# Robot vacuum cleaner with mop

**Who and why**
- Flat dwellers with hard floors and short rugs, who want vacuuming and wiping done in one pass while they are out.
- We sell it under our own brand and have it made under contract. Owners must be able to empty, refill and clean it without tools.

**Targets**
- Passes under furniture with 90 mm of clear height.
- Body 370 mm across at most. Soft sweeping parts may reach further.
- 3 kg at most without water.
- At least 500 ml of dust and 300 ml of water, both aboard at once. One filling lasts a full run.
- Fan suction 1,800 Pa.
- 100 minutes on one charge; recharged overnight, in 8 hours.
- At least 0.25 m/s on hard floor.
- Crosses 12 mm door sills when used dry.
- Cleans along walls and into corners.
- Feels furniture and backs off. Never drives down stairs.
- One-touch start. Charge, Wi-Fi and faults can be read at a glance.

**Must fit**
- Our present dock: two sprung contacts that press up from below, 66 mm apart, about 40 mm in from the robot's front edge.
- Our present adapter: 19 V, 0.6 A, with a 5.5 x 2.1 mm plug. It must also charge the robot away from the dock.

**Surroundings and rules**
- Indoors: dust, hair, grit and splashes of mop water.
- IEC 60335-2-2.

**Volume and cost**
- 50,000 a year.
- Factory cost at most €65, for a shop price of €199.

**Maker**
- A plastics moulder with its own assembly hall.
- Its largest press closes with 400 tonnes.
- Final assembly is by hand, with simple screwdriver stations.

---

**What the brief comes down to**

At 2.7 kg the robot weighs 26.5 N. Three cases size it: dragging a wet cloth, climbing a 12 mm sill, and stopping at a stair. Height is the scarcest dimension, because dust, water and cloth share it.

**Shape and stacking**

1. **Round body, wheels on the diameter.** A square-fronted body reaches corners better. At the 370 mm limit, though, its corners lie 185 x √2 = 262 mm from the centre, so it needs a 524 mm gap to turn. A round body turns in its own width. The bumper's radius is 164.5 mm and the rear's 161 mm.

2. **Bin above tank, not beside it.** A 300 ml tank beside the bin, 60 mm high, would cover only 50 cm² and carry a cloth of that size. The flat tank carries 189 cm². The stack is cloth 0 to 3 mm, tank to 26, bin and lid from 27 to 69.5, and the shell's lid up to 76. The bin has its own runners, so it also works with the tank left out.

3. **No laser turret.** A turret adds some 20 mm, which makes 96 mm and breaks the 90 mm limit. It would also take a large share of €65. A gyroscope and wheel counters steer instead.

4. **Battery, fan and caster in front.** Four 18650 cells give 14.4 V x 3.5 Ah = 50.4 Wh. Cells of 2.5 Ah would fit the same bay and cost less, but their 36 Wh would last only 72 minutes at full suction.

**Driving, climbing and stopping**

5. **Wheels on sprung arms.** The belly is 10 mm up. On a 12 mm sill, fixed wheels would hang 2 mm clear of the floor; these drop 27 mm. Each spring pulls 13 N at 24 mm from the pivot, which gives 13 x 24 / 54.8 = 5.7 N at the tyre. Two make 11.4 N, less than half the weight, so the arms normally rest on their upper stops.

6. **The arm is the gearbox.** Three spur stages (12:44, 12:60, 13:44) give 62:1 along the 54.8 mm from pivot to axle. The motor lies on the pivot axis.
   - Rated: 2.5 mN m x 62 x 0.73 = 0.11 N m, or 3.3 N at each 68 mm wheel. A full tank of about 0.5 kg on a wet cloth drags 0.5 x 9.81 x 0.5 = 2.5 N, against 6.7 N from both wheels.
   - Sill: 12 N on a wheel x 25.9 mm = 0.31 N m, against 0.35 N m at the current limit.
   - Last stage at that limit: 0.35 / 0.0176 = 20 N on a tooth, or 20 / (5.5 x 0.8 x 0.3) = 15 MPa.
   - The steel axle runs in two sintered bushes.

7. **Skids beside the caster.** They ramp from 15.2 mm down to 3 mm above the floor, so the 20 mm caster wheel meets a step of less than 4 mm.

8. **Three cliff sensors.** The middle one looks down 34.5 mm ahead of the caster's contact. Stopping from 0.30 m/s in that distance takes 0.3² / (2 x 0.0345) = 1.3 m/s², or 3.5 N, which the wheels have.

9. **Bumper on two sprung paddles.** It moves 4 mm, and a flag cuts a light beam after about 2.3 mm. The paddles are black acetal, because natural acetal passes infrared.

**Lifting dirt and laying water**

10. **Floating roller.** Its frame pivots 48 mm ahead and lifts 6 degrees, or 5 mm, over a rug. A silicone bellows joins it to the fixed throat. The motor gives 8 mN m x 6.9 x 0.85 = 0.047 N m. A 2 N frame on a hard floor asks about 2 x 0.5 x 0.019 = 0.019 N m.

11. **Side brushes.** They reach 37 mm past the rim. Their 49:1 boxes give 0.9 mN m x 49 x 0.73 = 0.032 N m, or 0.46 N at the bristle tips. Each hub has a soft lip that snaps over a flanged screw in the shaft's end, 0.3 mm deep all round, and pulls off by hand; a screw through the hub would need a screwdriver.

12. **Bought brushless blower.** A 44 mm impeller at 24,000 rpm has a tip speed of 55 m/s, and half of 1.2 x 55² is about 1,800 Pa. Air leaves through two grilles on the left side.

13. **Air, not water, is pumped.** A small pump presses air into the sealed tank, and water seeps through two wicks. The pump stays dry, and no water line has to part when the tank comes out.

**How each family is made**

- **Chassis, shell, bin, tank, covers and cases:** moulded ABS, but acetal for the side brush cases, which are bearings too. Chassis and shell have 3 mm walls. Openings in these two walls are notches that run out at the joint, with sides leaning 3 degrees, so the mould halves shut on each other. The chassis covers at most 814 cm²; at 0.4 t/cm² that is 326 t, within the press.
- **Gears:** 19 from seven moulds, in acetal and PA6.
- **Tyres, roller blades and brush hubs:** moulded over wheel, core and bristles.
- **Lid:** acrylic, with symbols frosted 0.15 mm deep above three lamps. Bumper window: PC.
- **Foam, felt, rubber strips and cloth:** die-cut.
- **Metal:** axles turned and milled, caster stem cold-headed, charging pads and clamp frames stamped, springs coiled.
- **Bought:** motors, blower, pump, battery, HEPA filter, valves, switches, bushes, screws.

**Wiring**

The main board lies flat in front with its plugs on top, so it is plugged after it is screwed down. Only the battery's plug is underneath, reached through the empty bay. Each kind of lead has its own plug series or pin count. Leads have loops at arms, brush frame, bumper and shell. A 5 A fuse and a MOSFET worked by the main switch cut every drive.

**Order of assembly**

1. Build and grease the wheel and roller gearboxes aside.
2. Fit charging pads, cliff sensors, pump, caster and bumper strip to the chassis.
3. Build the side drives in place; lower in wheel modules and brush frame; fix the throat plate.
4. Add fan, paddles, duct and main board; plug the leads.
5. Slide in tank, then bin; stand grilles and switch panel in their slots.
6. Plug the panel and button leads, lower the shell, and drive six screws from below. Plug the three bumper sensors and add the bumper.
7. Fit battery, covers, roller, guard and side brushes.

**Service.** Bin and tank pull out by hand. Two finger latches free the roller guard, a pull each side brush, and two screws the battery door.

**Check against the brief**

- Height: met, 77.5 mm over the button.
- Width: met, 329 mm without bristles.
- Mass: met, 2.7 kg dry.
- Dust: met, about 550 ml (197 cm² x 35.5 mm, less the filter tray, ribs and draft).
- Water: met, about 350 ml (208 cm² x 17.5 mm, less baffles and ramps). At an estimated 3 ml a minute it lasts a run; to be tested.
- Suction: the blower is rated at 1,800 Pa; the loss up to the roller is to be tested.
- Run time: 50.4 Wh / 30 W = 101 minutes at full suction. That leaves nothing to spare on an estimated 30 W, so a full run is to be tested.
- Recharge: 3.5 Ah / 0.5 A = 7 hours plus the taper; to be tested.
- Speed: met, 85 rpm gives 0.30 m/s.
- Sills: torque suffices; grip is to be tested. A square edge asks a friction of 25.9 / 22 = 1.18, more than plain rubber can be counted on for, so the tyre's lugs must bite; if they slip, they must be made deeper.
- Walls: reached. Corners: missed, about 31 mm of the diagonal stays unswept. Bristles that much longer would get under the drive wheels; can the buyer live with the gap?
- Furniture: to be tested. The paddles absorb about 0.01 J of 0.12 J at full speed, so an obstacle that the infrared sensors miss is met on the bumper's stops.
- Stairs: to be tested, with the sensors' delay.
- One-touch start and three lit symbols: met.
- Dock contacts and adapter plug: met. The pads lie 66 mm apart and span about 33 to 51 mm in from the front edge; the socket is 5.5 x 2.1 mm.
- Care without tools: met for bin, tank, cloth and roller. The side brushes snap onto their shafts and pull off by hand; the snap's grip is to be tested.
- IEC 60335-2-2 and splashes of mop water: to be tested.
- Volume: not shown; mould cycles and assembly hours must be worked out for 50,000 a year.
- Cost: not costed, and must be before release, against the €65. Steering without a turret, brushed drive motors and shared gears serve it; the larger cells count against it.

**Trade-offs, and what holds up release**

- The drop switches have only tenths of a millimetre of margin. Laid out alike, both can fail to trip and leave the roller turning when a child picks the robot up, so cam and switch must be laid out anew to trip with every tolerance against them. This is not yet in the model that follows, and holds up its release.
- The throat plate stands on a slender strip of chassis, so ribs under the shell and the duct floor back it.
- One gear pair in each side drive runs acetal on acetal, which wears faster than acetal on PA6. Its life is still open; if it falls short, the gear nearer the motor must be moulded in PA6 and the motor's pinion, now PA6, in acetal, so that no two alike mesh.

design.py (build123d, millimetres) builds the pieces and their assembly, and ends with product, the parts list, where each made piece names the folder of its shop programs. Its other words: bodies: what moves as one, the first standing still; joins: how the copies of a body hold; joints: a tree, each at 0 in the pose drawn; stops: copies that meet at the end of a range; couples: gears, screws, belts and cables; followers: pushed along until they touch; rolls: how it runs on the floor; springs: their two ends; cables: drawn only; order: each copy with the way it comes from, and how far; show: about six seconds of the product at work; along: threaded on before the wire is fixed; slings: cloth or cord fast to two bodies; limbs: a latch, tab or flap that bends as part of its piece; yearly: how many are made in a year; spec: the ratings, loads, sizes and flows of such a product; drives: what moves each axis. Part 1 of 4:

FILE: design.py
"""Round robot vacuum cleaner with mop. It faces -y, its left side is +x, and the floor is z = 0."""
import math

from build123d import *


# ---- Moulding and fastening
DRAFT = 0.6  # degrees, on ribs, bosses and bores
SHUT_OFF = 3  # degrees, on the sides of notches, where the halves of a mould shut on each other
WALL, STOUT, THIN = 3, 2.5, 1.8  # chassis and shell; loaded and other small mouldings
SIDES = (1, -1)  # left, right
BIG_SCREW, SMALL_SCREW = 2.9, 2.2  # thread-forming screws
PILOT = {BIG_SCREW: 2.3, SMALL_SCREW: 1.75}
CLEAR = {BIG_SCREW: 3.2, SMALL_SCREW: 2.5}
PIN, PIN_SEAT, PIN_RUN = 2, 1.97, 2.12  # gear pins: pressed in the cases, free in the gears

# ---- Body
R_BUMPER, R_BODY, R_NOSE = 164.5, 161, 155
TOP, LID_R, LID_T, BEVEL_Z = 76, 152.5, 3, 69  # bumper and shell are bevelled above this height
UNDER, SEAM = 10, 34  # underside and the joint of chassis and shell
FLOOR, DECK = UNDER + WALL, TOP - LID_T - WALL
SHOULDER, BUMPER_END = 3, -4  # y of the two sides of the gap behind the bumper
SKIRT_Z, SKIRT_Y = 62, -40  # the shell is open behind the bumper's window
SHELL_POSTS = [(84, -122), (147.5, 8), (112, 96)]  # on each side
GATE_FLAT = 0.4  # on the lid's rim, so that the gate's stub clears the shell
BUTTON_Y, BUTTON_D, COLLAR_D, BUTTON_TOP = -42, 35, 43, 77.5
BUTTON_PLAY, KEY_TRAVEL = 0.4, 0.25  # play under the deck, so that no tolerance holds the key down
BUTTON_FOOT, BUTTON_TAB = DECK - BUTTON_PLAY - 1.3, (3, 22)  # half width and reach of the tabs that keep the button from turning
ICON_Y, ICON_PITCH, ICON_D, ICON_LINE, FROST = -78, 24, 9, 1, 0.15  # the status symbols are frosted this deep into the lid, so that their lamps light them
ICONS = [(0, ICON_Y - k * ICON_PITCH) for k in range(3)]
LINE_X, LINE_Y = 19.5, (-66, -140)  # the two fine lines beside the icons
GRILLE_ANGLES, PANEL_ANGLE = (11.5, 28), 149
PORT_W, PORT_H, PORT_R = 34, 27, 154.3  # openings in the shell's wall, and the back of what fills them; their sides lean by 3 degrees
PORT_ANGLES, PORT_FOOT = (*GRILLE_ANGLES, PANEL_ANGLE), (24, 7)  # the foot stands in a slot of the chassis until the shell is on
ROCKER_AT, JACK_AT = -7, 8  # along the switch panel

# ---- Bumper
BUMPER_Z, BUMPER_LIP, BUMPER_WALL, BUMPER_TRAVEL = 22, 159.3, 3, 4
WINDOW_Z, WINDOW_ARC, WINDOW_T = (40, 61), 132, 1.8
BUFFER_Z, BUFFER_H, BUFFER_T, BUFFER_ARC = 30, 5, 1, 164
BUFFER_TAB, BUFFER_TAB_ARC, BUFFER_TAB_H = -18, 4, 3  # on the strip's upper edge, right of the nose
STRIP_Z, BUFFER_RIBS = 20, (-38, -6, 6, 38)  # the bumper lands on ribs of the chassis at these angles
GUIDES, GUIDE_D = [(33, -141.5), (150, -22)], 6  # posts that the lower strip slides on
# A hit from the side swings the bumper about the front posts, so that only the paddle on that side trips
BUMPER_YAW, YAW_TRAVEL, SWAY = 1, 2.8, (2.2, 5.6)  # degrees, the travel at the nose then, and the way inward and back at the side post
BUMPER_BOSSES = [(33, -156.8), (155.8, -38)]
SENSOR_ANGLES, SENSOR_R, SENSOR_Z, SENSOR_SIZE = (-54, 0, 54), 153.5, 49, (26, 12, 1.6)
PADDLE_AT, PADDLE_Z, PADDLE_H, PADDLE_HUB = (43, -126), 46, 19.6, 10.6  # pivot, middle plane, height and hub
PADDLE_NOSE, PADDLE_SPRING_X, PADDLE_BACK, PADDLE_SWING = 30, 57, -128, 9  # its nose bears 30 degrees off the middle
PADDLE_SPRING = dict(wire=0.5, outer=6, active_coils=8, free_length=23, fitted_length=16, ends="closed")
GATE_AT, GATE_TRIP = (70, -119), 2  # the light gate, and the flag's way to its beam
GATE_SIZE, GATE_H, GATE_SLOT, GATE_BASE = (13, 6), 11, 5, 2.5  # body of an ITR9608-F

# ---- Gears as (module, teeth)
PINION, FIRST_WHEEL = (0.5, 12), (0.5, 44)
SECOND_WHEEL, SECOND_PINION, AXLE_WHEEL = (0.5, 60), (0.8, 13), (0.8, 44)
ROLLER_PINION, ROLLER_WHEEL = (0.5, 20), (0.8, 30)
FIRST_W, SECOND_W = 3, 3.5  # face widths of the cluster gears' wheels
SHIFT = 0.3  # profile shift: plus on pinions, minus on wheels
BOX_FLOOR, BOX_RIM, BOX_COVER = 2, 13.5, 2  # section of the wheel and roller gearboxes
GEAR_TOP, LONG_PIN_FOOT = BOX_RIM - 1, -3
PIN_ROOM = 2.3  # depth of the covers' pin holes: 0.8 more than a pin of nominal length takes


def apart(a, b):
    return a[0] * (a[1] + b[1]) / 2


def polar(r, angle):
    return r * math.cos(math.radians(angle)), r * math.sin(math.radians(angle))


def lean(height, draft=DRAFT):
    return height * math.tan(math.radians(draft))


def both(*spots):
    return [(s * x, y) for s in SIDES for x, y in spots]


# ---- Drive wheels
WHEEL_D, WHEEL_W, WHEEL_X, RIM_R, LUGS = 68, 15, 112.5, 30, 22
AXLE_Z, ARM_X, WHEEL_DROP = WHEEL_D / 2, 122, 27
FIRST_U = apart(PINION, FIRST_WHEEL)  # along the arm from its pivot
SECOND_U = FIRST_U + apart(PINION, SECOND_WHEEL)
ARM_L = SECOND_U + apart(SECOND_PINION, AXLE_WHEEL)
PIVOT_Y = -ARM_L
ARM_SWING = round(math.degrees(math.asin(WHEEL_DROP / ARM_L)), 1)
ARM_NOSE, ARM_TAIL = 15.5, 21
ARM_SCREWS = [(-12.3, 0), (41, 16.6), (41, -16.6)]
SLEEVE_D, SLEEVE_STEP, SLEEVE_END, SADDLE_R, TRUNNION_D = 28.6, -19, -30, 14.5, 8
CAP_RIM, CAP_END, CAM_R, CAM_LEAD = -25.3, -40, 20.5, 13  # encoder cap; its cam starts 13 degrees behind plumb
SADDLE_X, SADDLE_SCREW, SADDLE_H = 100.3, 18.3, 9.5
TRUNNION_X = ARM_X + BOX_RIM + BOX_COVER + 0.5
HORN_R, HORN_T, EYE_R = 24, 2.5, 4
SPRING_X, SPRING_POST_Y, SPRING_POST_Z, BRACE_Z = ARM_X + BOX_RIM - HORN_T / 2, 38.3, 64, 59.3
# Open-wound, and weak enough that the robot's weight keeps the arm on its upper stop. Its hooks go through the arm's eye and round the post, 8 further than drawn
ARM_SPRING = dict(wire=0.8, outer=7, active_coils=42, free_length=58, fitted_length=86.5, ends="hooks")
DROP_SWITCH, DROP_HOLES, DROP_T = (81.5, -67.2), 3.25, 5.8
DROP_PEGS, DROP_POST = [(DROP_SWITCH[0] + s * DROP_HOLES, DROP_SWITCH[1]) for s in SIDES], (DROP_SWITCH[0] - 9.1, DROP_SWITCH[1] + 1.7)
AXLE_D, AXLE_SEAT, AXLE_STUB, AXLE_FLAT, AXLE_TAP = 5.97, 7, 3.97, 2, 2.5
AXLE_STEPS = (-13, -5.2, 2.2, 9.8, 14)  # end, end of the two flats, two shoulders, tip
MOTOR_HOLES = 8.5

# ---- Caster
CASTER_Y, CASTER_TRAIL, CASTER_D, CASTER_W, CASTER_RIM, CASTER_WELL = -120, 7.5, 20, 12, 10.8, 19.3  # only the hub rubs on the fork
FORK_SKIRT = 16  # the trailing wheel passes under this edge of the fork
SKID_X, SKID = (21, 23.4), [(-150.5, 15.2), (-123, 3), (-117, 3), (-107.2, UNDER)]  # lift the caster onto a 15 mm threshold
STEM_D, STEM_FOOT, STEM_COLLAR, STEM_GROOVE, STEM_TOP = 4, 22, 30, 41.2, 43.5  # stem and collar run in silicone grease

# ---- Side brushes
BRUSH_AT, BRUSH_R, BRUSH_ANGLES, BRUSH_ARMS = (96, -91), 70, (15, 23), 3
BRUSH_Z, BRUSH_HUB, BRUSH_ARM, BRUSH_SQUARE, BRISTLE_D = 6.5, 10.5, 13.5, 4.8, 3
BRUSH_TILT, BRISTLE_GRIP = 8, 10  # the arms slope down, so that straight bristles would end 3.4 under the floor
BRUSH_NECK = 3.5  # the brush gear's bearing reaches up to the middle of its teeth
BRUSH_STUD, BRUSH_FLANGE, BRUSH_LIP = 4, 4.7, 1  # the shaft ends in a round stud with a flanged screw, and the hub's soft lip snaps over the flange
SIDE_BOX_Z, SIDE_BOX_TURN, SIDE_RIM, SIDE_R = 16, 110, 16.5, 13.8
SIDE_IDLERS = [polar(FIRST_U, 30), polar(FIRST_U, -30)]  # upper, lower
SIDE_EARS = [(FIRST_U / math.sqrt(3) + x, y) for x, y in (polar(20.6, 120 * k) for k in range(3))]
SIDE_LUG = 3

# ---- Roller and its floating frame
ROLLER_Y, ROLLER_Z, ROLLER_R, ROLLER_HALF = -2, 19, 19, 76
CORE_R, CORE_BORE, CORE_HALF, CORE_WEB, END_FLANGE = 8.5, 11.5, ROLLER_HALF - 1.5, 2.4, 14
CORE_RIB, KEYWAY, PLUG_L, PLUG_PRESS = (12, 1.8, 1.6), (2.2, 7, 6), 7, 0.08  # the blades' ribs: reach, thickness, key holes; the end caps' keyways: width, reach, length
BLADE_FOOT, BLADE_TRAIL, BLADE_COLLAR = (13.2, 4.2), 4.5, 2  # reach and thickness of a blade's foot; its tip trails this far in the middle
TUFT_D, TUFT_HOLE, TUFT_GRIP, TUFT_FREE, TUFT_BOSS, TUFT_SEAT = 3.08, 3, 4.5, 7.6, 5.4, 12  # the tips reach 0.3 to 0.6 past the floor, which bends them
TUFT_ROW, TUFT_PITCH, TUFT_VEE = 20, 7, 9  # the two rows are staggered; their ends lead by 9, and so sweep inward
HOOD_R, HOOD_X, HOOD_RIM = 22.5, (-80, 94.3), -11
FRAME_PIVOT, FRAME_ARM_X, FRAME_PIN, FRAME_SAG, FRAME_SWING = 48, 62, 4.4, 1.5, 6
FRAME_PIVOT_Y = ROLLER_Y - FRAME_PIVOT
KEEPER_AT, KEEPER_Z, KEEPER_PEG = (69, -44), ROLLER_Z + FRAME_PIN / 2 + 0.2, 4.6
THROAT_X, THROAT_Z, THROAT_Y, THROAT_RISE = 30, (13.5, 24.5), 20, 5  # the frame's mouth, from the roller's axis; the bin's inlet lies this much higher
FLANGE, FLANGE_T, FLANGE_GAP, CLAMP_T, CLAMP_SCREW, CLAMP_EAR = 3.5, 1.2, 1, 1, 37.5, 4.5  # a steel frame squeezes each flange of the bellows by a sixth
# Three folds in 30 Shore A silicone: 25 of wall span 17 at rest and 19 at full lift, and ask about 0.2 N a mm of the 2 N frame.
BELLOWS_FOLDS, BELLOWS_FOLD, BELLOWS_T = 3, 3.4, 0.6
MOUTH_Y, PLATE_T, PLATE_X, PLATE_FOOT, PLATE_SCREW = 40, 2, 46, 28, (40.5, 28)  # the bin's gasket bears on the rear clamp frame at this y
PLATE_Y, PLATE_TOP = MOUTH_Y - CLAMP_T - FLANGE_GAP, ROLLER_Z + THROAT_Z[1] + THROAT_RISE + FLANGE + 0.5
BACKSTOP_X, BACKSTOP_L, BACKSTOP_GAP, BACKSTOP_GRIP, BACKSTOP_LEAD = 42, 10, 0.1, 3, (1, 2)  # ribs that take the push of the bin's gaskets off the throat plate and the duct
IDLER_U = apart(SECOND_PINION, ROLLER_WHEEL)
ROLLER_MOTOR_U = IDLER_U + apart(ROLLER_PINION, SECOND_WHEEL)
ROLLER_BOX_TURN, ROLLER_EAR_R, ROLLER_EAR_TURN, ROLLER_MOTOR_HOLES = 123, 24, 57, 8
ROLLER_EARS = [polar(ROLLER_EAR_R, s * ROLLER_EAR_TURN) for s in SIDES]
ROLLER_COVER_SCREW = (ROLLER_MOTOR_U + 11.3, 0)
ROLLER_PIN_L, ROLLER_PIN_ROOM = 16, 4.3  # the roller gear's pin is held at one end only, and so has a deeper seat in the cover
ROLLER_SQUARE, BLOCK, GUARD_HOOK_X, LIP_SIZE = 4.3, 10, 52, (150, 6, 1)  # the lip wipes the floor
GUARD_RAMP, GUARD_BAR = (5.5, 4), 10  # run and rise of the guard's front edge; free length of the bars that its latches rock on
ROLLER_BAY = (99, -30.3, 25.3)  # half width, front, back

# ---- Battery, fan, duct and pump
PACK, PACK_AT, PACK_ROOF = (70, 38, 38), (-29.5, -77.5), 51.3
RECESS, DOOR_AT, DOOR_SIZE, DOOR_SCREW = 1.2, (PACK_AT[0], -76), (76, 61), 27
PACK_PLUG, PACK_PITCH, PACK_PLUG_HEIGHT = (-43, -52.7), 3.96, 11.1  # a JST VH plug, reached through the empty bay
FAN_AT, FAN_R, FAN_Z, FAN_OUTLET = (39, -76), 29, (26, 47), 30
FAN_EARS = [polar(33.5, 240), polar(33.5, 75)]
HATCH_SIZE, HATCH_SCREW = (52, 44), 20.5
DUCT_R, DUCT_Z, DUCT_TOP, DUCT_MOUTH, DUCT_EARS = 19, 55, DECK - 0.5, 40, [(14, -38), (78, -35)]
# The exhaust rises from the fan, runs aft beside the suction duct, and crosses the bin's cut corner into the left wing, where the grilles are.
EXHAUST_X, EXHAUST_FRONT, EXHAUST_END, EXHAUST_W = (51.5, 72), -44, (119, 44), 22
WING_X, WELL_TOP = (SPRING_X - 4.8, SPRING_X + 6.1), 50  # the wing's walls leave this gap for the spring's hook, above the wall of the well
RISER_BACK, RISER_Z, RISER_WINDOW = -27, 27, (54.5, 66.5, 30.5, 43.5)
PUMP_AT, PUMP_Z, PUMP_EAR = (-10, -39), 22, -23
SPIGOT_AT, SPIGOT_Z, SPIGOT_EAR = (-66, 27.9), 17.5, 6.5

# ---- Bin and tank
BAY, BIN_FRONT, BIN_R, BIN_Z, BIN_WALL, BIN_MITRE = 100, 31.5, 160.3, (27, 67), 2.5, 26.5  # the bay's walls lean away from the bin by 0.6
RAIL_X, RAIL_Z, RUNNER_X, RUNNER_Y = 95.3, 22.6, (97.4, 99.5), (61, 120)  # tank and bin slide on the same rails, side by side
TANK_X, TANK_Z, TANK_BACK, ROOF_X, ROOF_T = 94.9, (3, 23), 156.6, 96.9, 2
TANK_FRONT, ROOF_TOP, TANK_FLOAT = BIN_FRONT + 0.7, TANK_Z[1] + ROOF_T, 0.9  # the tank stands on its cloth, 0.4 over the rails, and can rise this far
WICKS, WICK_D, FILLER, FILLER_D, VENT_AT = both((45, 70)), 5, (55, 112), 14, (-55, 112)
CATCH_ANGLES, CATCH_Y, CATCH_NOTCH, BIN_HOOK, HOOK_W, BARB = (20, -20), 158.1, (18, 3.3), 14, 10, 0.9
HINGE_X, HINGE_Y, HINGE_R, HINGE_W, HINGE_HEEL, LID_SWING = 64.4, 28.8, 2.5, 3.8, (4.3, 1.6), 106  # the heel stops the open lid
SEAL_T, SEAL_GAP, GASKET_T, FLAP_T = 2, 1.4, 5, 0.5  # foam of lid and tray, and the gap that it fills; foam of the two windows; inlet flap
NOOK_X, NOOK_Y = (-47, 61.5), 43.5  # the middle of the bin's front is set back round the bellows and the suction duct
BIN_RIM, WINDOW_SEAL, SPOUT_SEAL = BIN_Z[1] - SEAL_GAP, 4, 3  # widths of the gaskets outside and inside the bin's front
SPOUT_FRONT, SPOUT_FLOOR, TRAY_FRONT = NOOK_Y + BIN_WALL + SEAL_GAP - 0.1, 1.8, 74  # the tray stands back, clear of the flap and the dirt's way in
FILTER_SIZE, TRAY_Z, MESH_T, FOAM_T, HEPA_T = (110, 44), 44.5, 0.5, 3, 8
TRAY_X, TRAY_BACK = FILTER_SIZE[0] / 2 + 3, TRAY_FRONT + FILTER_SIZE[1] + 6  # its wall squeezes the filter's gasket by a third
HEPA_Z = TRAY_Z + 1.5 + MESH_T + 0.7 * FOAM_T  # the lid presses the filter into its foam
FILTER_Y = (TRAY_FRONT + TRAY_BACK) / 2
# x and z of the two openings in the bin's front. The inlet's sill is 8 above the bin's floor, so that grit lies clear of the flap.
INLET, OUTLET = (-THROAT_X, THROAT_X, *[ROLLER_Z + THROAT_RISE + z for z in THROAT_Z]), (22, 56, 56.8, BIN_RIM)
CLOTH_T, TAPE_SIZE, TAPES, MAGNET_AT, MAGNET = 3, (140, 16, 0.8), [(0, 52), (0, 112)], (0, 54.5), (10, 5)
LATCH_Y, LATCH_T, LATCH_X, LATCH_Z, LATCH_TRAVEL, LATCH_SPRING_Y = 143.4, 4.4, 13, 46, 3, 153
LATCH_SEAT, LATCH_SCREW_Z, LATCH_FOOT, LATCH_BITE, LATCH_RAMP = 34.5, 33, 38, 1.9, 32  # the ramp in degrees
OVERTRAVEL = 0.6  # the hand pushes the bin this far into its gaskets, so that the latch always snaps; they push it back against the latch
LATCH_SPRING = dict(wire=0.6, outer=7.4, active_coils=9, free_length=20, fitted_length=LATCH_Z - LATCH_SEAT, ends="closed")

# ---- Boards, sensors and contacts
BOARD_T, BOARD_Z, KEY_BOARD_Z = 1.6, 56, DECK - 6.2
BOARD_OUTLINE = [(-79, -46), (-79, -124), (-52, -141), (52, -141), (79, -124), (79, -46), (61, -46), (61, -99), (17, -99), (17, -46)]
BOARD_REAR_HOLES, BOARD_PEGS, BOARD_HOLDER = [(-55, -50.5), (-16, -50.5)], [*both((72, -75), (68, -109)), (-16, -95)], (67, -54)
BOARD_HOLES = both(PADDLE_AT) + BOARD_REAR_HOLES
KEY_BOARD, HALL_Y = [(-18, -134), (18, -134), (18, 18), (6, 40.5), (-6, 40.5), (-18, 18)], 37
KEY_BOARD_HOLES = both((13.5, -66), (13.5, -114), (13.5, -18))
# The main board's plugs all lie on top, as (x and y of the mouth, the way it faces, JST series, pins). Each kind of lead has its own series or count, so that none fits another's.
PLUGS = {"roller": (-5, -46, 90, "PH", 2), "pump": (6, -46, 90, "GH", 3), "panel": (-79, -54, 180, "XH", 4), "buttons": (-38, -68, 180, "GH", 12),
         "fan": (33, -141, 270, "PH", 4), "pads": (22, -141, 270, "XH", 2), "front cliff": (-24, -141, 270, "GH", 4), "front sensor": (-36, -141, 270, "GH", 5)}
for hand, s in zip(("left", "right"), SIDES):
    PLUGS |= {f"{hand} {name}": (s * 79, y, 90 - 90 * s, *kind)
              for name, y, *kind in (("wheel", -68, "PH", 5), ("drop", -79, "PH", 3), ("cliff", -88.5, "GH", 4), ("brush", -97.5, "GH", 2), ("sensor", -108, "GH", 5))}
KEY_PLUG, SENSOR_PLUG, PLUG_PITCH, PLUG_MOUTH, PLUG_HEIGHT = (-18, -90, 180), (0, -3), {"GH": 1.25, "PH": 2, "XH": 2.5}, 2.4, 6
CLIFF_R, CLIFF_ANGLES, CLIFF_SIZE, CLIFF_FOOT, CLIFF_TOP, CLIFF_T = 147, (54, -54, 0), (17, 8.5), 14.5, 23, 1  # the middle one looks down 34.5 ahead of the caster
CLIFF_EYE, CLIFF_SLIT, PANE, PANE_X = 4, (1.5, 3.3), (6, 5.5, 0.5), 3.8  # lamp and receiver look inward through slits, so that their beams cross at the floor
CLIFF_EAR, CLIFF_EAR_Z = (11.6, 0), CLIFF_TOP - 1.7
CLIFF_LEAD = (0, 0, CLIFF_TOP + CLIFF_T + 4.3)  # mouth of the plug on a cliff board
PAD_AT, PAD_SIZE, PAD_T, PAD_LEG, PAD_RISE = (33, -123), (15, 18), 0.4, 6, 7


# ---- Sketches and features that the pieces share
def rect(x0, x1, y0, y1, r=0, pair=False):
    """A rectangle between two x and two y; pair adds its twin on the other side."""
    with BuildSketch() as sketch:
        with Locations(*[(s * (x0 + x1) / 2, (y0 + y1) / 2) for s in SIDES[:1 + pair]]):
            RectangleRounded(x1 - x0, y1 - y0, r) if r else Rectangle(x1 - x0, y1 - y0)
    return sketch.sketch


def centred(size, spots=((0, 0),), r=0, grow=0):
    with BuildSketch() as sketch:
        with Locations(*spots):
            w, h = size[0] + 2 * grow, size[1] + 2 * grow
            RectangleRounded(w, h, r) if r else Rectangle(w, h)
    return sketch.sketch


def disc(d, spot=(0, 0)):
    with BuildSketch() as sketch:
        with Locations(spot):
            Circle(d / 2)
    return sketch.sketch


def outline(*points, plane=Plane.XY):
    """A closed polygon; a third number rounds that corner."""
    anticlockwise = sum(a[0] * b[1] - a[1] * b[0] for a, b in zip(points, points[1:] + points[:1])) > 0
    with BuildSketch(plane) as sketch:
        Polygon(*[p[:2] for p in (points if anticlockwise else points[::-1])], align=None)
        for x, y, r in (p for p in points if len(p) == 3):
            fillet(sketch.vertices().sort_by_distance((x, y, 0))[0], r)
    return sketch.sketch


def belt(*circles, grow=0):
    """The outline of a belt laid anticlockwise round circles (x, y, radius)."""
    rings = [(Vector(x, y), r + grow) for x, y, r in circles]
    turns = [math.degrees(math.atan2((b - a).Y, (b - a).X) - math.acos((p - q) / (b - a).length)) for (a, p), (b, q) in zip(rings, rings[1:] + rings[:1])]
    with BuildSketch() as sketch:
        with BuildLine():
            for k, (centre, r) in enumerate(rings):
                start, sweep, (ahead, q) = turns[k - 1], (turns[k] - turns[k - 1]) % 360, rings[(k + 1) % len(rings)]
                ThreePointArc(*[centre + Vector(polar(r, start + f * sweep)) for f in (0, 0.5, 1)])
                Line(centre + Vector(polar(r, turns[k])), ahead + Vector(polar(q, turns[k])))
        make_face()
    return sketch.sketch


def teeth(gear, shift):
    """A 20 degree involute outline with a tooth on +x, thinned a tenth of a module for backlash."""
    module, count = gear
    pitch, pressure = module * count / 2, math.radians(20)
    base, tip, root = pitch * math.cos(pressure), pitch + module * (1 + shift), pitch - module * (1.25 - shift)
    foot = base if base > root + 0.1 else root

    def half(r):
        roll = math.acos(min(1, base / r))
        return math.degrees((math.pi / 2 + 2 * shift * math.tan(pressure) - 0.1) / count + math.tan(pressure) - pressure - math.tan(roll) + roll)

    edges, radii = [], (foot, (foot + tip) / 2, tip)
    for k in range(count):
        turn = 360 * k / count
        rise, fall = [[Vector(polar(r, turn + way * half(r))) for r in radii[::-way]] for way in (-1, 1)]
        gap = [fall[-1], *[Vector(polar(root, a)) for a in (turn + half(foot), turn + 360 / count - half(foot)) if foot > root], Vector(polar(foot, turn + 360 / count - half(foot)))]
        edges += [Edge.make_three_point_arc(*rise), Edge.make_line(rise[-1], fall[0]), Edge.make_three_point_arc(*fall), *map(Edge.make_line, gap, gap[1:])]
    return Face(Wire(edges))


def prism(sketch, z0, z1, draft=DRAFT):
    """Solids that have the sketch's size at z0 and narrow toward z1."""
    raised = [extrude(face, abs(z1 - z0), taper=draft, mode=Mode.PRIVATE).solid() for face in sketch.faces()]
    return [Pos(0, 0, z0) * (solid if z1 > z0 else solid.mirror(Plane.XY)) for solid in raised]


def pad(sketch, z0, z1, draft=DRAFT):
    add(prism(sketch, z0, z1, draft))


def pocket(sketch, z0, z1, draft=DRAFT):
    add(prism(sketch, z0, z1, draft), mode=Mode.SUBTRACT)


def basin(sketch, z0, z1, r):
    """Pockets whose floor at z1 meets their walls in a radius."""
    add([room.fillet(r, room.edges().filter_by_position(Axis.Z, z1 - 0.01, z1 + 0.01).filter_by(Plane.XY)) for room in prism(sketch, z0, z1)], mode=Mode.SUBTRACT)


def rib(sketch, root, top, floor=FLOOR, r=1):
    """Walls that rise out of a floor, with a radius at their foot."""
    for face, wall in zip(sketch.faces(), prism(sketch, root, top)):
        box = face.bounding_box()
        footed = wall + prism(centred((box.size.X, box.size.Y), [tuple(box.center())[:2]], grow=r + 0.2), root, floor, 0)[0]
        add(footed.fillet(r, footed.faces().filter_by(Plane.XY).sort_by(Axis.Z)[1].inner_wires()[0].edges()))


def backstop(x, y, top, root, thickness):
    """A rib that hangs from root just ahead of a face at y, and reaches down past that face's top edge with a lead-in."""
    (run, rise), edge = BACKSTOP_LEAD, y - BACKSTOP_GAP + lean(root - top)
    foot = top - BACKSTOP_GRIP - rise
    lead_in = extrude(outline((y - run, foot), (y + run, foot), (y + run, foot + 2 * rise), plane=Plane.YZ), BAY, both=True, mode=Mode.PRIVATE)
    add(prism(rect(x - thickness / 2, x + thickness / 2, edge - BACKSTOP_L, edge), root, foot)[0] - lead_in)


def trim(sketch, z0, z1, draft=DRAFT):
    add(prism(sketch, z0, z1, draft), mode=Mode.INTERSECT)


def turned(*points, mode=Mode.ADD):
    """Revolves a section of (radius, z) about z."""
    return revolve(outline(*points, plane=Plane.XZ), Axis.Z, mode=mode)


def arc(sweep, *points, mode=Mode.ADD):
    """Revolves a section through an angle that is centred on the robot's nose."""
    return revolve(outline(*points, plane=Plane.XZ.rotated((0, 0, -90 - sweep / 2))), Axis.Z, sweep, mode=mode)


def boss(d, z0, z1, spots=((0, 0),), draft=DRAFT, mode=Mode.ADD):
    """Round bosses, d across at z0."""
    shape = turned((0, z0), (d / 2, z0), (d / 2 - lean(abs(z1 - z0), draft), z1), (0, z1), mode=Mode.PRIVATE)
    with Locations(*spots):
        add(shape, mode=mode)


def hole(d, z0, z1, spots=((0, 0),), draft=0, lead=0):
    """Holes, d across at their mouth z0, with a lead-in chamfer there."""
    way = math.copysign(1, z1 - z0)
    mouth = [(d / 2 + lead, z0), (d / 2, z0 + way * lead)] if lead else [(d / 2, z0)]
    shape = turned((0, z0), *mouth, (d / 2 - lean(abs(z1 - z0), draft), z1), (0, z1), mode=Mode.PRIVATE)
    with Locations(*spots):
        add(shape, mode=Mode.SUBTRACT)


def press_seat(d, z0, z1, spots=((0, 0),)):
    """A seat for a bush or pin, its mouth at z0: drafted at first, and straight where it grips."""
    land = z1 - math.copysign(2.4, z1 - z0)
    hole(d + 2 * lean(abs(land - z0)), z0, land, spots, DRAFT, 0.3)
    hole(d, land, z1, spots)


def post(screw, root, tip, spots):
    """Screw posts, twice the screw across at their tip."""
    boss(2 * screw + 0.4 + 2 * lean(abs(tip - root)), root, tip, spots)


def pilot(screw, far, tip, spots, depth=9):
    """The posts' pilot holes. A long post is cored from the far face of its wall."""
    way, spare = math.copysign(1, far - tip), abs(far - tip) - depth - 1.5
    hole(PILOT[screw], tip, tip + way * depth, spots, DRAFT, 0.3)
    if spare > 3:
        hole(2 * screw - 2.4 + 2 * lean(spare), far, far - way * spare, spots, DRAFT)


def hook(height, shadow=False, square=False, tail=3):
    """A snap hook on z = 0 whose barb points to -y. It lets go over a 50 degree ramp, or if square only by hand; shadow gives the room under the barb and its window."""
    ramp = [(0, height + 0.05), (-BARB, height + 0.05)] if square else [(0, height - 0.15), (-BARB, height + 0.6)]
    end = [(1.35, height + tail), (0.3, height + tail)] + [(0.25, height + 3)] * (tail > 3)
    arm = [(0.15, 0), (1.65, 0), *end, (-BARB, height + 0.9), *ramp[::-1]]
    room = [(-BARB - lean(height + 3, SHUT_OFF), -2.5), (0.15, -2.5), (0.15, 0), *ramp]
    with BuildPart() as piece:
        extrude(outline(*(room if shadow else arm), plane=Plane.YZ), HOOK_W, both=True)
        trim(centred((HOOK_W, HOOK_W), grow=lean(2.5, SHUT_OFF)), -2.5, height + tail, SHUT_OFF)
    return piece.part


def snap_hooks(height, places, square=False, tail=3):
    with Locations(*places):
        add(hook(height, True, square), mode=Mode.SUBTRACT)
        add(hook(height, False, square, tail))


def around(centre, spots):
    return [(centre[0] + x, centre[1] + y) for x, y in spots]


# ---- Where the units sit
ARM_FRAMES = [Plane((s * ARM_X, PIVOT_Y, AXLE_Z), x_dir=(0, 1, 0), z_dir=(s, 0, 0)).location for s in SIDES]
SIDE_FRAMES = [Location((s * BRUSH_AT[0], BRUSH_AT[1], SIDE_BOX_Z), (0, 0, 90 + s * SIDE_BOX_TURN)) for s in SIDES]
SIDE_POSTS = [tuple((frame * Pos(ear)).position)[:2] for frame in SIDE_FRAMES for ear in SIDE_EARS]
HOOD_FRAME = Pos(0, ROLLER_Y, ROLLER_Z)
AFTWARD = Plane((0, 0, 0), x_dir=(-1, 0, 0), z_dir=(0, 1, 0)).location  # y points up and z aft
ROLLER_BOX = Plane((HOOD_X[0], ROLLER_Y, ROLLER_Z), x_dir=(0, *polar(1, ROLLER_BOX_TURN)), z_dir=(-1, 0, 0)).location
PORTS = [Rot(0, 0, a) * Plane((PORT_R, 0, SEAM + PORT_H / 2), x_dir=(0, 1, 0), z_dir=(1, 0, 0)).location for a in PORT_ANGLES]
CLIFFS = [Rot(0, 0, a) * Location((0, -CLIFF_R, 0), (0, 0, 180 * (a < 0))) for a in CLIFF_ANGLES]
SENSORS = [Rot(0, 0, a) * Location((0, -SENSOR_R, SENSOR_Z), (90, 0, 0)) for a in SENSOR_ANGLES]
SADDLE_POSTS = both(*[(SADDLE_X, PIVOT_Y + s * SADDLE_SCREW) for s in SIDES])
DOOR_HOLES, HATCH_HOLES = [(0, s * DOOR_SCREW) for s in SIDES], both((HATCH_SCREW, 0))
PUMP_POST, SPIGOT_POST = (PUMP_AT[0] + PUMP_EAR, PUMP_AT[1]), (SPIGOT_AT[0] + SPIGOT_EAR, SPIGOT_AT[1])
CLIFF_POSTS = [tuple((frame * Pos(CLIFF_EAR)).position)[:2] for frame in CLIFFS]
GUARD_LATCHES, GUARD_HOOKS = [[Location((x, s * (HOOD_R + 1.4), HOOD_RIM), (0, 0, 90 - 90 * s)) for x in (GUARD_HOOK_X, -GUARD_HOOK_X)] for s in SIDES]
LID_HOOKS = [Rot(0, 0, a) * Location((0, CATCH_Y, BIN_Z[1]), (0, 180, 0)) for a in CATCH_ANGLES]
BRUSH_SOCKET = Location((BRUSH_HUB, 0, BRUSH_Z), (0, 90 + BRUSH_TILT, 0))  # z runs along an arm of the hub
TUFT_SPOTS = [[(x, TUFT_VEE * (0.5 - abs(x) / CORE_HALF)) for x in ((k - (TUFT_ROW - 1) / 2 + s / 4) * TUFT_PITCH for k in range(TUFT_ROW))] for s in SIDES]
TUFT_PLACES = [Rot(turn, 0, 0) * Pos(x, y, math.sqrt(TUFT_SEAT ** 2 - y ** 2)) for turn, row in zip((0, 180), TUFT_SPOTS) for x, y in row]  # on top of their bosses
CORE_ENDS = [Plane((s * CORE_HALF, 0, 0), x_dir=(0, 0, 1), z_dir=(s, 0, 0)).location for s in SIDES]  # z points out of the core


# ---- Chassis
def chassis_tub(inset):
    """The tub with its climbing ramp, or with an inset the room in it."""
    foot = UNDER + inset
    with BuildPart() as tub:
        turned((0, foot), (148 - inset / 3, foot), (R_BODY - 0.3 - inset, 19 + inset / 2), (R_BODY - inset, SEAM), (0, SEAM))
        trim(rect(-200, 200, SHOULDER + inset, 200), SEAM, UNDER - 1)
        turned((0, foot), (145 - inset / 3, foot), (R_NOSE - 0.3 - inset, 17 + inset / 2), (R_NOSE - inset, SEAM), (0, SEAM))
    return tub.part


def chassis_openings():
    """The rear bay, the wheel wells, the notches in the front wall and the holes for the cliff sensors."""
    flank = math.radians(ARM_SWING) + math.asin((ARM_TAIL - ARM_NOSE) / ARM_L)
    ledge = PIVOT_Y + ((AXLE_Z - FLOOR) * math.cos(flank) - ARM_NOSE) / math.sin(flank)  # the dropped arm lands on this edge
    well = [(104, -43), (ARM_X - 1, -43), (ARM_X - 1, ledge), (130, ledge), (130, PIVOT_Y - 5), (TRUNNION_X + 0.2, PIVOT_Y - 5), (TRUNNION_X + 0.2, -46), (140.2, -44), (140.2, 23),
            (ARM_X + 0.5, 23), (ARM_X + 0.5, 36), (BAY + 3, 36), (BAY + 3, -31), (104, -32.5)]
    (front_x, front_y), (side_x, side_y) = GUIDES
    return [
        *prism(rect(-RAIL_X, RAIL_X, TANK_FRONT - OVERTRAVEL - 0.2, 180), RAIL_Z, UNDER - 1),
        *prism(rect(-BAY - 0.1, BAY + 0.1, 110, 180), RAIL_Z, SEAM, -SHUT_OFF),
        *[solid for s in SIDES for solid in prism(outline(*[(s * x, y) for x, y in well]), 20, UNDER - 1)],
        *prism(rect(front_x - 10.6, front_x + 10.6, -166, front_y - 3, pair=True), SEAM, STRIP_Z - 1.4, SHUT_OFF),
        *prism(rect(side_x - 11.1, 166, side_y - 23.1, side_y + 13.6, pair=True), SEAM, STRIP_Z - 0.1, SHUT_OFF),
        *prism(rect(125.5, 151, PIVOT_Y - 19.5, PIVOT_Y - 7.3, pair=True), SEAM, 21, SHUT_OFF),
        *[frame * prism(centred(CLIFF_SIZE, r=1.7, grow=0.2), 20, UNDER - 1)[0] for frame in CLIFFS],
    ]


def door_plan(grow=0):
    """The battery door, cut back round the caster's well."""
    with BuildSketch() as plan:
        add(centred(DOOR_SIZE, r=3.8 + grow, grow=grow))
        with Locations((-DOOR_AT[0], CASTER_Y - DOOR_AT[1])):
            Circle(CASTER_WELL + 1.6 - grow, mode=Mode.SUBTRACT)
    return plan.sketch


def plug_well(grow):
    """The recess of the battery bay that takes the pack's lead and plug."""
    return centred((15, 13), [(PACK_PLUG[0], PACK_PLUG[1] - 1.3)], 1 + grow, grow)


def make_chassis():
    root, bay_x, bay_front, bay_back = UNDER + 1.5, *ROLLER_BAY
    spring_back = PADDLE_BACK + PADDLE_SPRING["fitted_length"]
    hub_foot = PADDLE_Z - PADDLE_H / 2 - 0.2
    tall_posts = [(BOARD_Z, BOARD_REAR_HOLES), (DUCT_Z, DUCT_EARS), (FAN_Z[0], around(FAN_AT, FAN_EARS)), (SEAM, SADDLE_POSTS)]
    short_posts = [(KEEPER_Z, both(KEEPER_AT)), (PUMP_Z - 1, [PUMP_POST])]
    cover_posts = around(DOOR_AT, DOOR_HOLES) + around(FAN_AT, HATCH_HOLES)
    small_posts = [(CLIFF_EAR_Z, CLIFF_POSTS, 5.6), (SPIGOT_Z, [SPIGOT_POST], 5.6), (PLATE_FOOT, both(PLATE_SCREW), 8), (SPRING_POST_Z, both((SPRING_X, SPRING_POST_Y)), 7),
                   (FLOOR + DROP_T, both(DROP_POST), 7)]
    lug_z = SIDE_BOX_Z + SIDE_RIM - SIDE_LUG
    with BuildPart() as room:  # the fittings stay inside the tub and the shell
        add(chassis_tub(1))
        boss(2 * (R_BODY - WALL - 0.4), SEAM, DECK, draft=1)
    with BuildPart() as chassis:
        # walls of the rear bay, its rails and its stops
        rib(rect(BAY, BAY + 2.8, bay_front - 2, 140, pair=True), root, DECK - 0.5)
        rib(rect(BAY, BAY + 2.8, PIVOT_Y - SADDLE_SCREW, bay_front, pair=True), root, SEAM)
        pad(rect(RAIL_X - 1, BAY + 1, BIN_FRONT - 1, 140, pair=True), root, RAIL_Z)
        for x, y, top in ((BAY - 8, BIN_FRONT, ROOF_TOP), (RUNNER_X[0], RUNNER_Y[0], BIN_Z[0] - 0.5)):
            pad(rect(x, BAY + 1, y - OVERTRAVEL - 2.2, y - OVERTRAVEL + 0.1, pair=True), root, top)
        pad(rect(-BAY - 1, BAY + 1, bay_back + 0.2, bay_back + 2.4), root, ROLLER_Z - (bay_back - FRAME_PIVOT_Y) * math.sin(math.radians(FRAME_SAG)))  # lower stop of the brush frame
        pad(rect(-FRAME_ARM_X + 2, FRAME_ARM_X - 2, bay_front - 2.2, bay_front - 0.2), root, ROLLER_Z + 4)
        pad(centred((1.8, 5), both((PLATE_X - 1.2, PLATE_SCREW[1]))), root, PLATE_FOOT)  # keep the throat plate from rocking
        # wheel wells and the slots for the arms' trunnions
        rib(rect(BAY + 1, 142.6, SPRING_POST_Y - 1.1, SPRING_POST_Y + 1.1, pair=True), root, WELL_TOP)
        pad(rect(SPRING_X - 1.3, SPRING_X + 1.3, SPRING_POST_Y, SPRING_POST_Y + 11, pair=True), root, BRACE_Z)  # brace the springs' posts up to the hooks
        # the exhaust blows into the left wing: these shut it off from the wheel's well
        pad(rect(BAY + 1, WING_X[0], SPRING_POST_Y - 1.3, SPRING_POST_Y + 1.3), root, DECK - 0.5)
        pad(rect(WING_X[1], WING_X[1] + 2.6, SHOULDER + 1, SPRING_POST_Y + 1.3), root, DECK - 0.5)
        pad(rect(ARM_X + CAP_END - 3, ARM_X + CAP_END - 0.6, PIVOT_Y + 7, PIVOT_Y + 19, pair=True), root, AXLE_Z)  # keep the encoder caps on
        rib(rect(140.4, 142.6, -44, SPRING_POST_Y, pair=True), root, SEAM - 2)
        pad(rect(141.5, 145, SHOULDER + 1, SHOULDER + 9.4, pair=True), root, SEAM - 2)  # ties the shell's post to the well
        pad(rect(TRUNNION_X, TRUNNION_X + 2.6, PIVOT_Y - 7.2, PIVOT_Y + 7.2, pair=True), root, AXLE_Z + 5)
        for y in (62, 80):  # ribs across the wings
            rib(rect(BAY + 1, 160, y - 0.8, y + 0.8, pair=True), root, 22)
        with Locations(*[Rot(0, 0, a) for a in PORT_ANGLES]):  # ribs with slots for the feet of grilles and switch panel
            for s in SIDES:
                pad(centred((9, 2.8), [(PORT_R + 1.5, s * PORT_FOOT[0] / 2)]), root, SEAM - 0.5)
        # battery bay, caster well and the collars for the side brush drives
        rib(centred(PACK, [PACK_AT], 4, grow=3), root, PACK_ROOF + 2)
        pad(plug_well(2.2), root, PACK_ROOF + 1.5)
        rib(disc(2 * CASTER_WELL + 4.4, (0, CASTER_Y)), root, STEM_COLLAR + 3.5)
        boss(8, STEM_COLLAR + 3, STEM_GROOVE - 0.2, [(0, CASTER_Y)])
        boss(15, root, SIDE_BOX_Z - 0.5, both(BRUSH_AT))
        # pockets for the paddle springs
        pad(rect(PADDLE_SPRING_X - 5.4, PADDLE_SPRING_X + 5.4, spring_back - 0.35, spring_back + 2, pair=True), root, PADDLE_Z + 4)
        for x, top in ((-4.15, PADDLE_Z + 3), (0, PADDLE_Z - 3.1), (4.15, PADDLE_Z + 3)):
            pad(rect(PADDLE_SPRING_X + x - 1, PADDLE_SPRING_X + x + 1, spring_back - 5, spring_back + 1, pair=True), root, top)
        # bearings of the brush frame, pegs of its keepers, bed of the pump, pegs of the drop switches
        pad(rect(FRAME_ARM_X + 3.6, FRAME_ARM_X + 6, FRAME_PIVOT_Y - 5.5, KEEPER_AT[1], pair=True), root, KEEPER_Z)
        boss(4.4, root, KEEPER_Z, both(*around(KEEPER_AT, [(0, KEEPER_PEG)])))
        boss(2, KEEPER_Z, KEEPER_Z + STOUT, both(*around(KEEPER_AT, [(0, KEEPER_PEG)])))
        pad(centred((2, 8), [(PUMP_AT[0] + 10, PUMP_AT[1])]), root, PUMP_Z - 7.75)
        boss(2, FLOOR, FLOOR + 3.5, both(*DROP_PEGS))
        # posts
        boss(10.4, root, SEAM + 1.5, both(*SHELL_POSTS))
        boss(9.4, root, hub_foot, both(PADDLE_AT))
        boss(7, hub_foot, BOARD_Z, both(PADDLE_AT))
        boss(4, root, BOARD_Z, BOARD_PEGS)
        boss(GUIDE_D + 0.1, root, STRIP_Z - 4, both(*GUIDES))
        pad(centred((13, 1.8), both(*GUIDES)), root, STRIP_Z - 0.1)  # the bumper's strip lies on these
        for tip, spots in tall_posts + short_posts:
            post(BIG_SCREW, root, tip, spots)
        post(SMALL_SCREW, root, lug_z, SIDE_POSTS)
        post(SMALL_SCREW, root, UNDER + 9, cover_posts)
        for tip, spots, _ in small_posts:
            post(SMALL_SCREW, root, tip, spots)
        # ties from posts to the walls close by
        boss(3.6, root, lug_z, both(*around(SIDE_POSTS[1], [(2, -2)])) + around(SIDE_POSTS[3], [(2, 2)]))
        boss(2.6, root, STEM_COLLAR + 3.5, [(-9, CASTER_Y + CASTER_WELL + 0.5)])
        pad(centred((4.6, 4), [(x, y - 4) for x, y in BOARD_REAR_HOLES]), root, PACK_ROOF + 1.5)
        add(room.part, mode=Mode.INTERSECT)
        add(chassis_tub(0) - chassis_tub(WALL))
        with Locations(*[Rot(0, 0, angle) for angle in BUFFER_RIBS]):
            pad(rect(-1, 1, BUMPER_TRAVEL + 0.1 + BUMPER_WALL - bumper_r(SEAM), 1 - R_NOSE), SEAM, BUMPER_Z + 1)
        skid = extrude(outline(*SKID, (-143, FLOOR - 0.5), plane=Plane.YZ), BAY, both=True, mode=Mode.PRIVATE)
        add([skid & slab for slab in prism(rect(*SKID_X, -160, -100, pair=True), STRIP_Z, 0)])
        # openings
        add(chassis_openings(), mode=Mode.SUBTRACT)
        boss(GUIDE_D, STRIP_Z - 4, BUMPER_Z + 0.3, both(*GUIDES))
        pocket(rect(-bay_x, bay_x, bay_front, bay_back, 2), FLOOR, UNDER, 0)
        basin(centred(PACK, [PACK_AT], 1.8, grow=0.8), UNDER, PACK_ROOF, 1.2)
        pocket(plug_well(0), UNDER, PACK_ROOF + 2)
        pocket(rect(RAIL_X + 2.2, BAY, BIN_FRONT + 2, 121, pair=True), UNDER, RAIL_Z - 2.2)  # cores out the rails
        pocket(exhaust_plan(-0.4), DECK, DUCT_Z - 0.2)
        with Locations(*[Rot(0, 0, a) for a in PORT_ANGLES]):
            pocket(centred((THIN, PORT_FOOT[0]), [(PORT_R + THIN / 2, 0)], grow=0.2), SEAM, SEAM - PORT_FOOT[1] - 0.3)
        with Locations(DOOR_AT):
            pocket(door_plan(0.2), UNDER, UNDER + RECESS, 0)
        pocket(centred(HATCH_SIZE, [FAN_AT], 4, grow=0.2), UNDER, UNDER + RECESS, 0)
        hole(32, UNDER, FLOOR, [FAN_AT])
        basin(disc(2 * CASTER_WELL, (0, CASTER_Y)), UNDER, STEM_COLLAR + 1, 1.2)
        hole(STEM_D + 0.15, STEM_COLLAR + 1, STEM_GROOVE, [(0, CASTER_Y)], lead=0.3)
        hole(11.4, SIDE_BOX_Z - 0.5, UNDER, both(BRUSH_AT), DRAFT, 0.4)
        pocket(centred((PAD_LEG + 0.3, 1.2), both(*[(PAD_AT[0], PAD_AT[1] + s * (PAD_SIZE[1] / 2 + 0.2)) for s in SIDES])), FLOOR, UNDER, 0)
        pocket(centred((8, 6), [(SPIGOT_AT[0], bay_back + 1)]), ROLLER_Z, FLOOR)
        pocket(centred((3.2, 3.2), [SPIGOT_AT]), FLOOR, UNDER, 0)
        # open bearings across x: motor sleeves, trunnions, frame pins
        for x, y, z, r, width in ((BAY + 1.4, PIVOT_Y, AXLE_Z, SADDLE_R, 4), (TRUNNION_X + 1.3, PIVOT_Y, AXLE_Z, TRUNNION_D / 2 + 0.15, 3),
                                  (FRAME_ARM_X + 4.8, FRAME_PIVOT_Y, ROLLER_Z, FRAME_PIN / 2 + 0.15, 3)):
            with Locations(*[(s * x, y, z) for s in SIDES]):
                add(extrude(Plane.YZ * belt((0, 0, r), (0, 12, r + 0.3)), width / 2, both=True, mode=Mode.PRIVATE), mode=Mode.SUBTRACT)
        # screw holes
        hole(7, UNDER, SEAM - WALL, both(*SHELL_POSTS), DRAFT)
        hole(7, SEAM + 1.5, SEAM, both(*SHELL_POSTS), lead=0.4)
        hole(CLEAR[BIG_SCREW], SEAM, SEAM - WALL, both(*SHELL_POSTS))
        for tip, spots in tall_posts + short_posts + [(BOARD_Z, both(PADDLE_AT))]:
            pilot(BIG_SCREW, UNDER, tip, spots)
        hole(PILOT[BIG_SCREW], BUMPER_Z + 0.3, UNDER + 1.5, both(*GUIDES), DRAFT, 0.3)
        pilot(SMALL_SCREW, UNDER, lug_z, SIDE_POSTS, 7)
        hole(PILOT[SMALL_SCREW], UNDER + RECESS, UNDER + 7.8, cover_posts, lead=0.3)
        for tip, spots, depth in small_posts:
            hole(PILOT[SMALL_SCREW], tip, tip - depth, spots, DRAFT, 0.3)
    return chassis.part


def bottom_plate(plan, size, holes):
    with BuildPart() as plate:
        pad(plan, 0, -2, 3)
        pocket(centred(size, r=2, grow=-9), -2, -1.7, 0)  # field for the rating label
        hole(CLEAR[SMALL_SCREW], 0, -2, holes)
        hole(4.6, -2, -1.2, holes)
    return plate.part


def make_battery_door():
    return bottom_plate(door_plan(), DOOR_SIZE, DOOR_HOLES)


def make_bottom_cover():
    return bottom_plate(centred(HATCH_SIZE, r=3.8), HATCH_SIZE, HATCH_HOLES)


def make_battery_pad():
    with BuildPart() as foam:
        pad(centred(PACK, r=3, grow=-5), 0, 3, 0)
    return foam.part


def charging_pad(folded):
    """Its legs go through the floor straight, and are then folded down on it."""
    half, radius = PAD_SIZE[1] / 2, PAD_T
    tab = half - (PAD_RISE - WALL + 2 * radius - math.pi / 2 * (radius + PAD_T / 2))
    fold = [(half, WALL, radius), (tab, WALL), (tab, WALL + PAD_T), (half + PAD_T, WALL + PAD_T, radius + PAD_T)]
    end = fold if folded else [(half, PAD_RISE), (half + PAD_T, PAD_RISE)]
    with BuildPart() as contact:
        pad(centred(PAD_SIZE, r=1, grow=0), 0, -PAD_T, 0)
        pocket(centred((PAD_LEG + 2, 2), [(0, half), (0, -half)]), 0, -PAD_T, 0)  # bend reliefs
        leg = outline((half - 1, 0), (half, 0, radius), *end, (half + PAD_T, -PAD_T, radius + PAD_T), (half - 1, -PAD_T), plane=Plane.YZ)
        with PolarLocations(0, 2):
            add(extrude(leg, PAD_LEG / 2, both=True, mode=Mode.PRIVATE))
    return contact.part


def make_charging_pad():
    return charging_pad(True)


def make_cliff_housing():
    half, side, sill = CLIFF_SIZE[0] / 2, CLIFF_SIZE[1] / 2 - 1.2, CLIFF_FOOT + PANE[2]
    with BuildPart() as housing:  # black: no light passes the wall between lamp and receiver, which comes down between their panes
        for end in (CLIFF_FOOT, CLIFF_TOP):
            pad(centred(CLIFF_SIZE, r=1.5), CLIFF_EAR_Z, end)
        pad(rect(half - 1, CLIFF_EAR[0] + 2.8, -2.7, 2.7, 0.8), CLIFF_EAR_Z, CLIFF_EAR_Z + 1.5)
        hole(CLEAR[SMALL_SCREW], CLIFF_EAR_Z + 1.5, CLIFF_EAR_Z, [CLIFF_EAR])
        pocket(rect(0.6, half - 1.2, -side, side, 0.8, pair=True), CLIFF_TOP, sill + 1.1)
        pocket(rect(*CLIFF_SLIT, -2, 2, 0.4, pair=True), sill + 1.1, sill, 0)
        pocket(centred(PANE, both((PANE_X, 0)), 0.6, 0.1), CLIFF_FOOT, sill, 0)
    return housing.part


def make_cliff_window():
    with BuildPart() as pane:
        pad(centred(PANE, r=0.5), 0, PANE[2], 0)
    return pane.part

# ---- Top shell and what it carries
def shell_dome(inset):
    """The shell's outside, or with an inset the room under its deck."""
    rim, nose, roof = R_BODY - inset, R_NOSE - inset, TOP - LID_T - inset if inset else TOP
    edge = [(rim - lean(roof - SEAM, 1), roof, 1.2)] if inset else [(rim - lean(BEVEL_Z - SEAM, 1), BEVEL_Z, 2), (R_NOSE + 1.6, roof, 1)]
    with BuildPart() as dome:
        turned((0, SEAM), (rim, SEAM), *edge, (0, roof))
        trim(rect(-200, 200, SHOULDER + inset, 200), SEAM, TOP + 1)
        turned((0, SEAM), (nose, SEAM), (nose - lean(roof - SEAM), roof, 1.2), (0, roof))
    return dome.part


def port_plan(side, end, r=0):
    """The outline of an opening in the shell's wall, grown at its sides and at its top and foot."""
    half, high = PORT_W / 2 + side, PORT_H / 2 + end
    return outline(*[(s * (half - lean(z, SHUT_OFF)), z, r)[:3 if r else 2] for s, z in ((-1, -high), (1, -high), (1, high), (-1, high))])


def shell_openings():
    """Notches in the wall, all open at the bottom: rear bay, sensor band, grilles and switch panel."""
    return [
        *prism(rect(-BAY - 0.6, BAY + 0.6, 100, 180), DECK, SEAM, -SHUT_OFF),
        *prism(rect(-175, 175, -175, SKIRT_Y), SEAM, SKIRT_Z, SHUT_OFF),
        *[place * extrude(port_plan(0.3, 0), 25, mode=Mode.PRIVATE) for place in PORTS],
    ]


def make_top_shell():
    root, key_top = DECK + 1, KEY_BOARD_Z + BOARD_T
    hood_top = ROLLER_Z + HOOD_R + FRAME_PIVOT * math.sin(math.radians(FRAME_SWING))
    with BuildPart() as shell:
        add(shell_dome(0))
        add(shell_dome(WALL), mode=Mode.SUBTRACT)
        hole(2 * LID_R + 0.6, TOP, TOP - LID_T)  # bed of the lid
        turned((R_NOSE - 0.3, TOP), (R_NOSE, TOP - 0.4), (R_NOSE + 0.3, TOP), mode=Mode.SUBTRACT)  # the line of the front rim goes on round the back
        add(shell_openings(), mode=Mode.SUBTRACT)
        boss(COLLAR_D, TOP - LID_T, TOP + 0.6, [(0, BUTTON_Y)], 2)
        hole(BUTTON_D + 0.7, DECK, TOP + 0.6, [(0, BUTTON_Y)], DRAFT, 0.4)
        hole(ICON_D + 0.4, DECK, TOP, ICONS, lead=0.3)
        # inside
        pocket(rect(-8.4, 8.4, LATCH_Y - 0.2 - OVERTRAVEL, LATCH_Y + LATCH_T - 0.2), DECK, TOP, 0)  # the bin's latch catches here
        for s in SIDES:  # the button's tabs lie between these
            pad(centred((1.6, 2.8), both((BUTTON_TAB[0] + 1, BUTTON_Y + s * (BUTTON_TAB[1] - 1)))), root, BUTTON_FOOT - 0.3)
        post(BIG_SCREW, root, SEAM, both(*SHELL_POSTS))
        boss(4.6, root, SKIRT_Z, both(*around(SHELL_POSTS[0], [(2, -3)])))  # tie the front and middle posts to the wall
        boss(4.6, root, SEAM + 2, both(*around(SHELL_POSTS[1], [(3, -3)])))
        boss(3.2, root, SEAM + 2, around(SHELL_POSTS[1], [(-3.2, 0)]))  # closes up to the wall of the exhaust wing
        pilot(BIG_SCREW, TOP - LID_T, SEAM, both(*SHELL_POSTS))
        post(SMALL_SCREW, root, key_top, KEY_BOARD_HOLES)
        hole(PILOT[SMALL_SCREW], key_top, key_top + 6.3, KEY_BOARD_HOLES, lead=0.3)
        boss(3.6, root, BOARD_Z + BOARD_T, [BOARD_HOLDER])  # holds the main board's free corner down
        pad(rect(ARM_X + 1, ARM_X + 7.5, -1.3, 1.3, pair=True), root, AXLE_Z + ARM_TAIL - lean(BOX_RIM - 7.3))  # upper stops of the wheel arms
        pad(rect(TRUNNION_X + 0.1, TRUNNION_X + 2.5, PIVOT_Y - 3.8, PIVOT_Y + 3.8, pair=True), root, AXLE_Z + TRUNNION_D / 2 + 0.2)  # close the trunnion slots
        pad(centred((2.4, 10), [(ROLLER_HALF + 7, ROLLER_Y)]), root, hood_top)  # upper stop of the brush frame
        backstop(-BACKSTOP_X, PLATE_Y - PLATE_T, PLATE_TOP, root, 2.2)  # backs the throat plate's right end
        backstop(FAN_AT[0], FAN_AT[1] - DUCT_R + lean(DUCT_TOP - DUCT_Z - THIN), DUCT_TOP, root, 2.2)  # backs the duct's nose
        pad(rect(-SPRING_X - 5.7, -SPRING_X - 4.1, -6, 28), root, 56)  # keeps the wires of switch and socket off the wheel's spring
        pad(rect(WING_X[0] - THIN, WING_X[1] + THIN, SPRING_POST_Y + 1.2, SPRING_POST_Y + 4.7 + THIN, 1), root, WELL_TOP)  # shuts the exhaust wing behind the spring's post
        pocket(rect(*WING_X, SPRING_POST_Y, SPRING_POST_Y + 4.9), WELL_TOP, DECK)
        pocket(rect(SPRING_X - 1.3, SPRING_X + 1.3, SPRING_POST_Y, SPRING_POST_Y + 8), WELL_TOP, BRACE_Z + 0.5)
        edge = PORT_W / 2 + 2.7
        for s in SIDES:  # slots for the grilles and the switch panel
            rail = outline(*[(x, s * y) for x, y in ((PORT_R - 2.2, edge - 2.2), (PORT_R + 0.1, edge - 2.2), (PORT_R + 0.1, edge), (PORT_R + 2.6, edge), (PORT_R + 2.6, edge + 2), (PORT_R - 2.2, edge + 2))])
            with Locations(*[Rot(0, 0, a) for a in PORT_ANGLES]):
                pad(rail, DECK + 0.3, SEAM + 6)
    return shell.part


def status_symbols():
    """Charge, Wi-Fi and fault, as read from behind the robot."""
    r, (charge, radio, fault) = ICON_D / 2, ICONS
    with BuildSketch(mode=Mode.PRIVATE) as fan:
        for outer in (8, 5.6, 3.2):
            Circle(outer)
            Circle(outer - 1.2, mode=Mode.SUBTRACT)
        Polygon((0, 0), polar(12, -130), polar(12, -50), align=None, mode=Mode.INTERSECT)
    with BuildSketch() as symbols:
        with Locations(charge, fault):
            Circle(r)
            Circle(r - ICON_LINE, mode=Mode.SUBTRACT)
        with Locations(charge):
            add(outline((-0.8, -2.6), (1.6, 0.6), (0.3, 0.6), (0.8, 2.6), (-1.6, -0.6), (-0.3, -0.6)))
        with Locations(*around(radio, [(0, r)])):
            add(fan.sketch)
        add(centred((1.2, 3), around(fault, [(0, -1)]), 0.5))
        with Locations(*around(fault, [(0, 1.9)])):
            Circle(0.7)
    return symbols.sketch


def make_lid():
    with BuildPart() as lid:  # clear, hard-coated, and printed dark on its back except under the symbols
        boss(2 * LID_R, 0, LID_T, draft=1)
        trim(rect(-2 * LID_R, 2 * LID_R, -2 * LID_R, LID_R - GATE_FLAT), 0, LID_T, 1)
        hole(COLLAR_D + 0.5, LID_T, 0, [(0, BUTTON_Y)], 1)
        pocket(status_symbols(), LID_T, LID_T - FROST, 0)
        pocket(rect(LINE_X - 0.2, LINE_X + 0.2, *sorted(LINE_Y), pair=True), LID_T, LID_T - FROST, 0)
    return lid.part


def make_button():
    r, flange, ceiling, (tab, reach) = BUTTON_D / 2, DECK - BUTTON_PLAY, BUTTON_TOP - THIN, BUTTON_TAB
    with BuildPart() as button:  # a short press starts or stops the robot, a long one sends it home
        turned((0, BUTTON_FOOT), (r + 1.8, BUTTON_FOOT), (r + 1.8, flange), (r, flange), (r - 0.15, BUTTON_TOP, 0.9), (0, BUTTON_TOP))
        # flange, tabs and inside
        pad(rect(-tab, tab, -reach, reach, 0.5), flange, BUTTON_FOOT, 0)
        turned((0, BUTTON_FOOT), (r - 1.6, BUTTON_FOOT), (r - 1.7, ceiling, 0.9), (0, ceiling), mode=Mode.SUBTRACT)
        with PolarLocations(0, 4):
            pad(rect(0, r - 1, -0.55, 0.55), ceiling + 0.5, ceiling - 3)
        boss(3.4, BUTTON_TOP - 1, KEY_BOARD_Z + BOARD_T + 5)  # presses the switch
    return button.part


def make_light_guide():  # it ends under the lid
    r, foot, top = ICON_D / 2, KEY_BOARD_Z + BOARD_T, TOP - LID_T - 0.2
    with BuildPart() as guide:
        turned((0, top), (r - 0.04, top, 0.3), (r, DECK), (r + 1.2, DECK), (r + 1.2, DECK - 1.2), (r + 0.3, DECK - 1.2), (r + 0.2, foot), (r - 1.2, foot), (r - 1.4, top - 1.5, 0.7), (0, top - 1.5))
    return guide.part
